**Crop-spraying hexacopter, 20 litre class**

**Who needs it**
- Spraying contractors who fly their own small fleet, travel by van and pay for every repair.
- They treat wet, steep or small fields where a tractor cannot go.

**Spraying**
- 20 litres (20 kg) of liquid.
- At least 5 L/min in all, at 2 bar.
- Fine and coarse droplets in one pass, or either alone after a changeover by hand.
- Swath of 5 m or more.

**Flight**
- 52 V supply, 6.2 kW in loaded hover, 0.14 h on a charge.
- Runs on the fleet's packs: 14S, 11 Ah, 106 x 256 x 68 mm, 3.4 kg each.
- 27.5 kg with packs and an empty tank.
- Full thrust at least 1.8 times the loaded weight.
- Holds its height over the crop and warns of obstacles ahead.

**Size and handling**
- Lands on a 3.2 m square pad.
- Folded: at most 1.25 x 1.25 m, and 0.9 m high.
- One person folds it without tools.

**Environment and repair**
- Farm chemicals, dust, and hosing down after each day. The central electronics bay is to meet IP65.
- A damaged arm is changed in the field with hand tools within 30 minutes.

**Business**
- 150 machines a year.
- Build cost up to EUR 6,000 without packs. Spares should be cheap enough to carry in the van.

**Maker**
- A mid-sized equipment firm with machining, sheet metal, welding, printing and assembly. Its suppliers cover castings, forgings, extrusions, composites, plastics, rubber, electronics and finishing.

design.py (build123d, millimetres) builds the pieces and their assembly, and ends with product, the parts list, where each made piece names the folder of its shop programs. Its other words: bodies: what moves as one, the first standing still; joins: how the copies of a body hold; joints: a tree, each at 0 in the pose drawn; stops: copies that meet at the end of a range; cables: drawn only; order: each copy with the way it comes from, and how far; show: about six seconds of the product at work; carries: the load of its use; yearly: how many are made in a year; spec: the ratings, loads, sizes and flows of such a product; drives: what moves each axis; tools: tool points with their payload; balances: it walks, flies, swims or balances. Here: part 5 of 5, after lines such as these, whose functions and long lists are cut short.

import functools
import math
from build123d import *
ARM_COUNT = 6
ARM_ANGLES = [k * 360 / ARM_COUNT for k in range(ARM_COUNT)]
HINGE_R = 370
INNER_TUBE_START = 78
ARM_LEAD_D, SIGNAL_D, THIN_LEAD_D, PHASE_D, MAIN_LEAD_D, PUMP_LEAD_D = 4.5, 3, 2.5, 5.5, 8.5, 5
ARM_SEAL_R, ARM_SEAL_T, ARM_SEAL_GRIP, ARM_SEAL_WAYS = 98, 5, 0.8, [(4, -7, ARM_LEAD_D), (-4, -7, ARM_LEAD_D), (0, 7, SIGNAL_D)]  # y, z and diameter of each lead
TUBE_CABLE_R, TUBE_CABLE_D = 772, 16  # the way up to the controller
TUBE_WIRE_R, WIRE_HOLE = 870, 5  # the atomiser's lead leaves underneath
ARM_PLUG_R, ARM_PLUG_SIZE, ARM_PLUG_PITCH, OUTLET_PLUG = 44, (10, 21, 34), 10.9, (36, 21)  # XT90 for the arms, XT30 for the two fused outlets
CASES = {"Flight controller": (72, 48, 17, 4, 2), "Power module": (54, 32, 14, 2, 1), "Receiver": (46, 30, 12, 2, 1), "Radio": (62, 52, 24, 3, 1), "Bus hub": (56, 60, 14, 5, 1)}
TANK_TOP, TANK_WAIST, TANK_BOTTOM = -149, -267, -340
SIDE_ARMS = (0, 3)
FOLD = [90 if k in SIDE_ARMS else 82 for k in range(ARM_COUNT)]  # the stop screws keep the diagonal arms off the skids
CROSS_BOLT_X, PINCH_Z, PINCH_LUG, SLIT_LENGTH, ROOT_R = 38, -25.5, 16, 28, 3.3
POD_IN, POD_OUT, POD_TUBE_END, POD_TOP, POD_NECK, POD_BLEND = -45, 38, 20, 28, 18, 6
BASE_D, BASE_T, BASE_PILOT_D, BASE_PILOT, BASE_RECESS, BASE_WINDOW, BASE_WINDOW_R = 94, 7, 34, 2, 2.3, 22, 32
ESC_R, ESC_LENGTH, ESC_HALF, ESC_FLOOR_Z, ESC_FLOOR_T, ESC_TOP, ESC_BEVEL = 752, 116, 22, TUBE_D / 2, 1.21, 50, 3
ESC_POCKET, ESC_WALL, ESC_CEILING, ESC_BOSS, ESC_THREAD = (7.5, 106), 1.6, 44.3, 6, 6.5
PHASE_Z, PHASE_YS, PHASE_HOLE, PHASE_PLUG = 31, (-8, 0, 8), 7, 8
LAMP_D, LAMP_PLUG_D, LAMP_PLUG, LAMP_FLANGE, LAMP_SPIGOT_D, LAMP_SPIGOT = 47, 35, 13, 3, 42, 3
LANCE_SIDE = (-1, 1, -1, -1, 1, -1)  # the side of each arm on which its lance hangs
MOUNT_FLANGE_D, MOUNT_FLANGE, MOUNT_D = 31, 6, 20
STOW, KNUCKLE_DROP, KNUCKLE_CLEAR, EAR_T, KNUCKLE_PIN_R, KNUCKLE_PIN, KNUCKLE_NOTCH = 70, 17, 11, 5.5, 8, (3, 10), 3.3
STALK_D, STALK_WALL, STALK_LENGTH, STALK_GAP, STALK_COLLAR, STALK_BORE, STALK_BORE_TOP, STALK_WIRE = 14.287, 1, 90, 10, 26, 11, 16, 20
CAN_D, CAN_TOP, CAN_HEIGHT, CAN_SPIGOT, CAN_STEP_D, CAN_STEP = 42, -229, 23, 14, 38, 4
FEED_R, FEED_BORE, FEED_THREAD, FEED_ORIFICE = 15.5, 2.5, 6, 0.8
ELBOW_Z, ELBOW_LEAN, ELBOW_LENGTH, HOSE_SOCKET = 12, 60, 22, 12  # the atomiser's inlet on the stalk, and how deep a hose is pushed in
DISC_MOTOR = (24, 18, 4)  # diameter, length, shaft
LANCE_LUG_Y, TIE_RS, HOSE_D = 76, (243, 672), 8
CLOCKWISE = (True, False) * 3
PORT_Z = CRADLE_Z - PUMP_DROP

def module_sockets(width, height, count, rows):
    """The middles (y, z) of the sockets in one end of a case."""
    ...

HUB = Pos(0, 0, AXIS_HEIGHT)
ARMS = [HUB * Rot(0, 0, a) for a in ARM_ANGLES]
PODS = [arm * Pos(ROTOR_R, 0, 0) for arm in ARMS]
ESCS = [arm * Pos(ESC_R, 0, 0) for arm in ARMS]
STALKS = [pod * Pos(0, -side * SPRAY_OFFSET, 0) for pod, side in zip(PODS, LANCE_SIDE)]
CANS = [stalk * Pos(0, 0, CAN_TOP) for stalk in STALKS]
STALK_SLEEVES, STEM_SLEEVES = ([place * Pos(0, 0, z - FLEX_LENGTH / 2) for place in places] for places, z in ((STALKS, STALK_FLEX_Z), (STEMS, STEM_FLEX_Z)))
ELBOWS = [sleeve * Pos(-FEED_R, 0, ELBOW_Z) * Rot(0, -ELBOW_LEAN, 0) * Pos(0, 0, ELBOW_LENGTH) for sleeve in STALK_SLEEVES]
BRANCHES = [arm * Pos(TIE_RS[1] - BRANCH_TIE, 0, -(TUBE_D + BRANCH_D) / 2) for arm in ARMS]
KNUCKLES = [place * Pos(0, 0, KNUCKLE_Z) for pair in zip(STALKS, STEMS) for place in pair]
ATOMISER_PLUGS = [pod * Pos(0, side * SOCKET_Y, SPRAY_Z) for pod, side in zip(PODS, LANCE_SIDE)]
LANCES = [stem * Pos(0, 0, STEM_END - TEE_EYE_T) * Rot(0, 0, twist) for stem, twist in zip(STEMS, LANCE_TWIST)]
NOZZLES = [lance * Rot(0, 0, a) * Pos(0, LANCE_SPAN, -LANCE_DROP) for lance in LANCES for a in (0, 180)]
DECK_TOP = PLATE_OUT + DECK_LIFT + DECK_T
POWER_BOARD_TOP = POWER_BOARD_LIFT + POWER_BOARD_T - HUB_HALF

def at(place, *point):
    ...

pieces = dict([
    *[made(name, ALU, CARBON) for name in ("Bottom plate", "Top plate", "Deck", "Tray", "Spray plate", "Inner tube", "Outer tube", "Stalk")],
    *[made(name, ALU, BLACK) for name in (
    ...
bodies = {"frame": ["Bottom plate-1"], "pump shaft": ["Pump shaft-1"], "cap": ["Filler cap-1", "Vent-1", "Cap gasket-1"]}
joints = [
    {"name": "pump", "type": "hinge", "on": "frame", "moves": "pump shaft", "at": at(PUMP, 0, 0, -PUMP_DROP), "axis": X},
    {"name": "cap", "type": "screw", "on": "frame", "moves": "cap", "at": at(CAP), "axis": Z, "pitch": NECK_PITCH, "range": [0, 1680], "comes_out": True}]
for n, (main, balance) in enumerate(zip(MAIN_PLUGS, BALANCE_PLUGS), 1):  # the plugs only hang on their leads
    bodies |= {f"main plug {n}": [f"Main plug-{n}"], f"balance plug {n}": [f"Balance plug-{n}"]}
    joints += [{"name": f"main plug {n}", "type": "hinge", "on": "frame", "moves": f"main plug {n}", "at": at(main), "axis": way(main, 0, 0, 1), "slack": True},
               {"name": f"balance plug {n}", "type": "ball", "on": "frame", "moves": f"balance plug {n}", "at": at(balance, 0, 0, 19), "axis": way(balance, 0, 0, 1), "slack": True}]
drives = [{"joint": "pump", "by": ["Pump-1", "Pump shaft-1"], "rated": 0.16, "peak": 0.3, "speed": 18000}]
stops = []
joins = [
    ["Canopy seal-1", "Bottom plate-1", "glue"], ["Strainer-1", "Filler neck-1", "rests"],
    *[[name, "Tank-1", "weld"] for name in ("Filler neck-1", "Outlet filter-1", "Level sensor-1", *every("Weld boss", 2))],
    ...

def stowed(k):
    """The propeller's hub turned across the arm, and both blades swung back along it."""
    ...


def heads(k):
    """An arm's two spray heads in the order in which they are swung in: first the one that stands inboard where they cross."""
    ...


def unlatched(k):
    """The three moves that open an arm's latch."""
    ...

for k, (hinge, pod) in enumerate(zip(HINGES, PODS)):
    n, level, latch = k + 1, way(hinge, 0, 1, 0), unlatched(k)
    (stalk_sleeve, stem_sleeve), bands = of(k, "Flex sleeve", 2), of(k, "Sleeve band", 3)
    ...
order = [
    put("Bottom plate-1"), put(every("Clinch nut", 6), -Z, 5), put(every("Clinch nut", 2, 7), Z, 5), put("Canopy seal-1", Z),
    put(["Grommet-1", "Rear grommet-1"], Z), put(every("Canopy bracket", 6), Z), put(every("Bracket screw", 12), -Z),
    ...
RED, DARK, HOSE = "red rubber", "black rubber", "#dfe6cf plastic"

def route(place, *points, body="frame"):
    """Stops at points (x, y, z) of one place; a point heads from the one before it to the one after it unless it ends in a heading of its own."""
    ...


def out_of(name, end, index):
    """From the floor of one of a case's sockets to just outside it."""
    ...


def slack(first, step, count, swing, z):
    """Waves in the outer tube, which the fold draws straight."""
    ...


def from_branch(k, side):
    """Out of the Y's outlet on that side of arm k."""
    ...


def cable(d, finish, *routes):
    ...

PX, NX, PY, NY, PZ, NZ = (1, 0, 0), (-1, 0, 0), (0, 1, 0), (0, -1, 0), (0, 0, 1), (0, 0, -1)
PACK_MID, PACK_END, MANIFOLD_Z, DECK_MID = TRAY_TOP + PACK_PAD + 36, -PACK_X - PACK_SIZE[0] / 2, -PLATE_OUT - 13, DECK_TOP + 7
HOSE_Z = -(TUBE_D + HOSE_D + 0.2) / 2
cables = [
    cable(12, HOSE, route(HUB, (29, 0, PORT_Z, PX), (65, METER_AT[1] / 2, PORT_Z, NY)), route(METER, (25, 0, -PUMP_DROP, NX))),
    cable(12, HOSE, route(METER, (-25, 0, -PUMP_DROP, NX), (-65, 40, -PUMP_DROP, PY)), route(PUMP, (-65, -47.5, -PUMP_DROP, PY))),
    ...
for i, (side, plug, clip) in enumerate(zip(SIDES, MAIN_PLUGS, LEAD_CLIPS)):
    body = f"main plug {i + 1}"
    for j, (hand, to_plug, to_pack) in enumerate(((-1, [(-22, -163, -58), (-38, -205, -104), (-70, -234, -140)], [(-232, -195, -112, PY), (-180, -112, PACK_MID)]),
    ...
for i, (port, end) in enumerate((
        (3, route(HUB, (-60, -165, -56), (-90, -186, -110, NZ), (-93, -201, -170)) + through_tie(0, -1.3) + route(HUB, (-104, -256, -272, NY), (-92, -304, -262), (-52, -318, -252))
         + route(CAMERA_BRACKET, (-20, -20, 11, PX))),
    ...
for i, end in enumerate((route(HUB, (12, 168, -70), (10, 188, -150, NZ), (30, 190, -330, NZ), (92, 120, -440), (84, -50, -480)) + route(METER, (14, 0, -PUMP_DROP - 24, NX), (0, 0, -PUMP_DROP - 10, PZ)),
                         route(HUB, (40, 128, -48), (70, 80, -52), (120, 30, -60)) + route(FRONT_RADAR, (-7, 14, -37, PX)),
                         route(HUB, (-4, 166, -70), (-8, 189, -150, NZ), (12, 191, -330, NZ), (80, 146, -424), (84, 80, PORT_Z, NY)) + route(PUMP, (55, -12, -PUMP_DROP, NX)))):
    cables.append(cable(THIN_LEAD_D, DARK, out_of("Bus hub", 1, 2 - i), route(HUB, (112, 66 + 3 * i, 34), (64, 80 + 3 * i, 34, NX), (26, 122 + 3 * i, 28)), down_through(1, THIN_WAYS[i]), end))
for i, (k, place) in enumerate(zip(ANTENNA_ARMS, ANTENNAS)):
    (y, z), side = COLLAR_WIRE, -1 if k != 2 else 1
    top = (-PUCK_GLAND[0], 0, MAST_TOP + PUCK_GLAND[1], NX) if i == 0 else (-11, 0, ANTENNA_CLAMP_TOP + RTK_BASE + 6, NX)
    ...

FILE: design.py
for k, (arm, esc, pod, lance, stalk) in enumerate(zip(ARMS, ESCS, PODS, LANCES, STALKS)):
    body, side, under, plug_top = f"arm {k + 1}", LANCE_SIDE[k], ESC_CEILING - 5, POWER_BOARD_TOP + ARM_PLUG_SIZE[2]
    end, index = (1 if abs(ARM_ANGLES[k] - 180) > 90 else -1), (5, 7, 7, 6, 4, 4)[k]
    lane, head, boom, (signal_y, signal_z, _) = module_sockets(*CASES["Flight controller"][1:])[index][0], f"atomiser {k + 1}", f"lance {k + 1}", ARM_SEAL_WAYS[2]
    for finish, (y, z, _) in zip((RED, DARK), ARM_SEAL_WAYS):
        pole = math.copysign(ARM_PLUG_PITCH / 2, y)
        cables.append(cable(ARM_LEAD_D, finish, route(arm, (ARM_PLUG_R, pole, plug_top - 3, PZ), (ARM_PLUG_R, pole, plug_top + 1, PZ), (57, pole, plug_top + 14, PX), (70, pole, 15, NZ), (84, pole, z, PX),
                                                      (ARM_SEAL_R + 2, y, z, PX), (HINGE_R - CROSS_BOLT_X, y * 0.6, -9, PX)),
                            route(arm, (HINGE_R + CROSS_BOLT_X, y * 0.6, -9, PX), *slack(80, 45, 6, 11, y * 0.6 - 5.5), (TUBE_CABLE_R - 26, y * 0.6, -6, PX),
                                  (TUBE_CABLE_R - 3, y * 0.6, 15, PZ), (TUBE_CABLE_R - 3, y * 0.6, 22, PZ), (TUBE_CABLE_R - 4, y, under, PZ), body=body)))
    cables += [
        cable(SIGNAL_D, DARK, out_of("Flight controller", end, index), route(HUB, (end * 58, lane, DECK_TOP - 2, NZ)),
              route(arm, (64, -12, 22), (INNER_TUBE_START + 4, -6, signal_z, PX), (ARM_SEAL_R + 2, signal_y, signal_z, PX), (HINGE_R - CROSS_BOLT_X, 0, signal_z, PX)),
              route(arm, (HINGE_R + CROSS_BOLT_X, 0, signal_z, PX), *slack(70, 36, 8, 12, 5), (TUBE_CABLE_R - 14, 7, 2, PX), (TUBE_CABLE_R + 2, 3.6, 15, PZ), (TUBE_CABLE_R + 2, 3.6, 22, PZ),
                    (TUBE_CABLE_R + 5, 7, under, PZ), body=body)),
        *[cable(PHASE_D, DARK, route(esc, (ESC_LENGTH + PHASE_PLUG, y, PHASE_Z, PX), body=body), route(pod, (1 - BASE_WINDOW_R, 0.75 * y, PHASE_Z, PX), body=body)) for y in PHASE_YS],
        cable(THIN_LEAD_D, DARK, route(arm, (TUBE_CABLE_R + 5, 0, under, NZ), (TUBE_CABLE_R + 4, 0, 15, NZ), (TUBE_CABLE_R + 22, 2, 0, PX), body=body),
              route(pod, (POD_OUT + LAMP_FLANGE + LAMP_SPIGOT, 0, 0, PX), body=body)),
        cable(THIN_LEAD_D, DARK, route(arm, (TUBE_CABLE_R + 5, -7, under, NZ), (TUBE_CABLE_R + 2, -3.6, 22, NZ), (TUBE_CABLE_R + 2, -3.6, 15, NZ), (TUBE_CABLE_R + 22, -3, 0, PX),
                                       (TUBE_WIRE_R - 14, -2, -3, PX), (TUBE_WIRE_R, 0, -17, NZ), (TUBE_WIRE_R, 0, -21, NZ), (TUBE_WIRE_R + 2, -side * 22, -33),
                                       (TUBE_WIRE_R + 22, -side * 40, -18), body=body), route(ATOMISER_PLUGS[k], (-10, 0, 18, PX), (0, 0, 6, NZ), body=body)),
        cable(THIN_LEAD_D, DARK, route(ATOMISER_PLUGS[k], (0, 0, -24, NZ), (16, -side * 8, -48, (1, -side, 0)), body=body),
              route(KNUCKLES[2 * k], (MOUNT_D, 0, -STALK_WIRE, NX), (MOUNT_D / 2 - 3, 0, -STALK_WIRE, NX), (-1, 0, -STALK_WIRE - 9, NZ), body=head),
              route(stalk, (0, 0, CAN_TOP + CAN_SPIGOT + 4, NZ), (0, 0, CAN_TOP + DISC_MOTOR[1] - CAN_HEIGHT, NZ), body=head)),
        cable(HOSE_D, HOSE, route(arm, (38, 0, MANIFOLD_Z, PX), (190, 0, -38, PX), (TIE_RS[0] + 1.8, 0, HOSE_Z, PX), (272, 0, -37), (340, 0, -55)),
              route(arm, (450, 0, -60, PX), body=body), route(BRANCHES[k], (0, 0, 0, PX), (HOSE_SOCKET, 0, 0, PX), body=body)),
        # The lance's hose arches beside the controller, with slack for the stem's swing
        cable(HOSE_D, HOSE, from_branch(k, side), route(arm, (830, side * 50, -2, (1, side * 0.2, 0)), body=body), route(lance, (-19, 0, 32.5, NZ), body=boom)),
        # The atomiser's hose keeps beside the tube until it has passed over the lance's swing, and drops to the elbow close to the stalk
        cable(HOSE_D, HOSE, from_branch(k, -side), route(arm, (790, -side * 42, -8, (1, -side * 0.35, 0)), body=body), route(ELBOWS[k], (0, 0, 0, NZ), (0, 0, -HOSE_SOCKET, NZ), body=head)),
        cable(6, HOSE, route(STALK_SLEEVES[k], (-FEED_R, 0, 0, NZ), body=head), route(CANS[k], (-FEED_R, 0, 14, NZ), body=head)),
        *[cable(HOSE_D, HOSE, route(lance, (-19, end * 22, 8.5, (0, end, 0)), (0, end * LANCE_LUG_Y, -17, (0, end, -0.3)), body=boom), route(nozzle, (0, -17.1, 16.6, (0, 0.95, -0.31)), body=boom))
          for end, nozzle in zip((1, -1), NOZZLES[2 * k:])]]


def flying(turns):
    """Rotors, discs and pump, after so many turns of the rotors."""
    return {"pump": 360 * turns, **{f"rotor {k + 1}": 360 * turns * (-1 if CLOCKWISE[k] else 1) for k in range(ARM_COUNT)}, **{f"disc {k + 1}": 720 * turns for k in range(ARM_COUNT)}}


def parked(turns):
    """The propellers stowed, after so many turns."""
    return {joint: flying(turns).get(joint, 0) + value for k in SIDE_ARMS for joint, value in stowed(k).items()}


def opening(i):
    """The side arms' latches, one move on."""
    return dict(unlatched(k)[i] for k in SIDE_ARMS)


product = {
    "name": "Agricultural spraying hexacopter",
    "yearly": 150,
    "pieces": pieces, "bodies": bodies, "joins": joins, "joints": joints, "stops": stops, "drives": drives, "cables": cables, "order": order,
    "balances": True,
    "tools": [{"on": "Tank-1", "at": at(HUB, 0, 0, TANK_WAIST), "payload_kg": 20}],
    "carries": [{"on": ["Tank-1"], "newtons": 200}],
    "show": [{"light": True, "seconds": 0.2}, {"move": flying(3), "seconds": 2.8, "steady": True},
             {"move": {**parked(3), **opening(0), **{heads(k)[0]: STOW for k in SIDE_ARMS}}, "seconds": 0.8},
             {"move": {**opening(1), **{heads(k)[1]: STOW for k in SIDE_ARMS}}, "seconds": 0.6}, {"move": opening(2), "seconds": 0.3},
             {"move": {f"fold {k + 1}": FOLD[k] for k in SIDE_ARMS}, "seconds": 1.4}],
    "spec": {"grams": 27500, "volts": 52, "watts": 6200, "run_hours": 0.14,
             "flows": [{"of": "water", "bar": 0, "in": at(HUB, 0, 0, TANK_WAIST), "out": at(HUB, 27, 0, PORT_Z), "bore": 8}]},
}
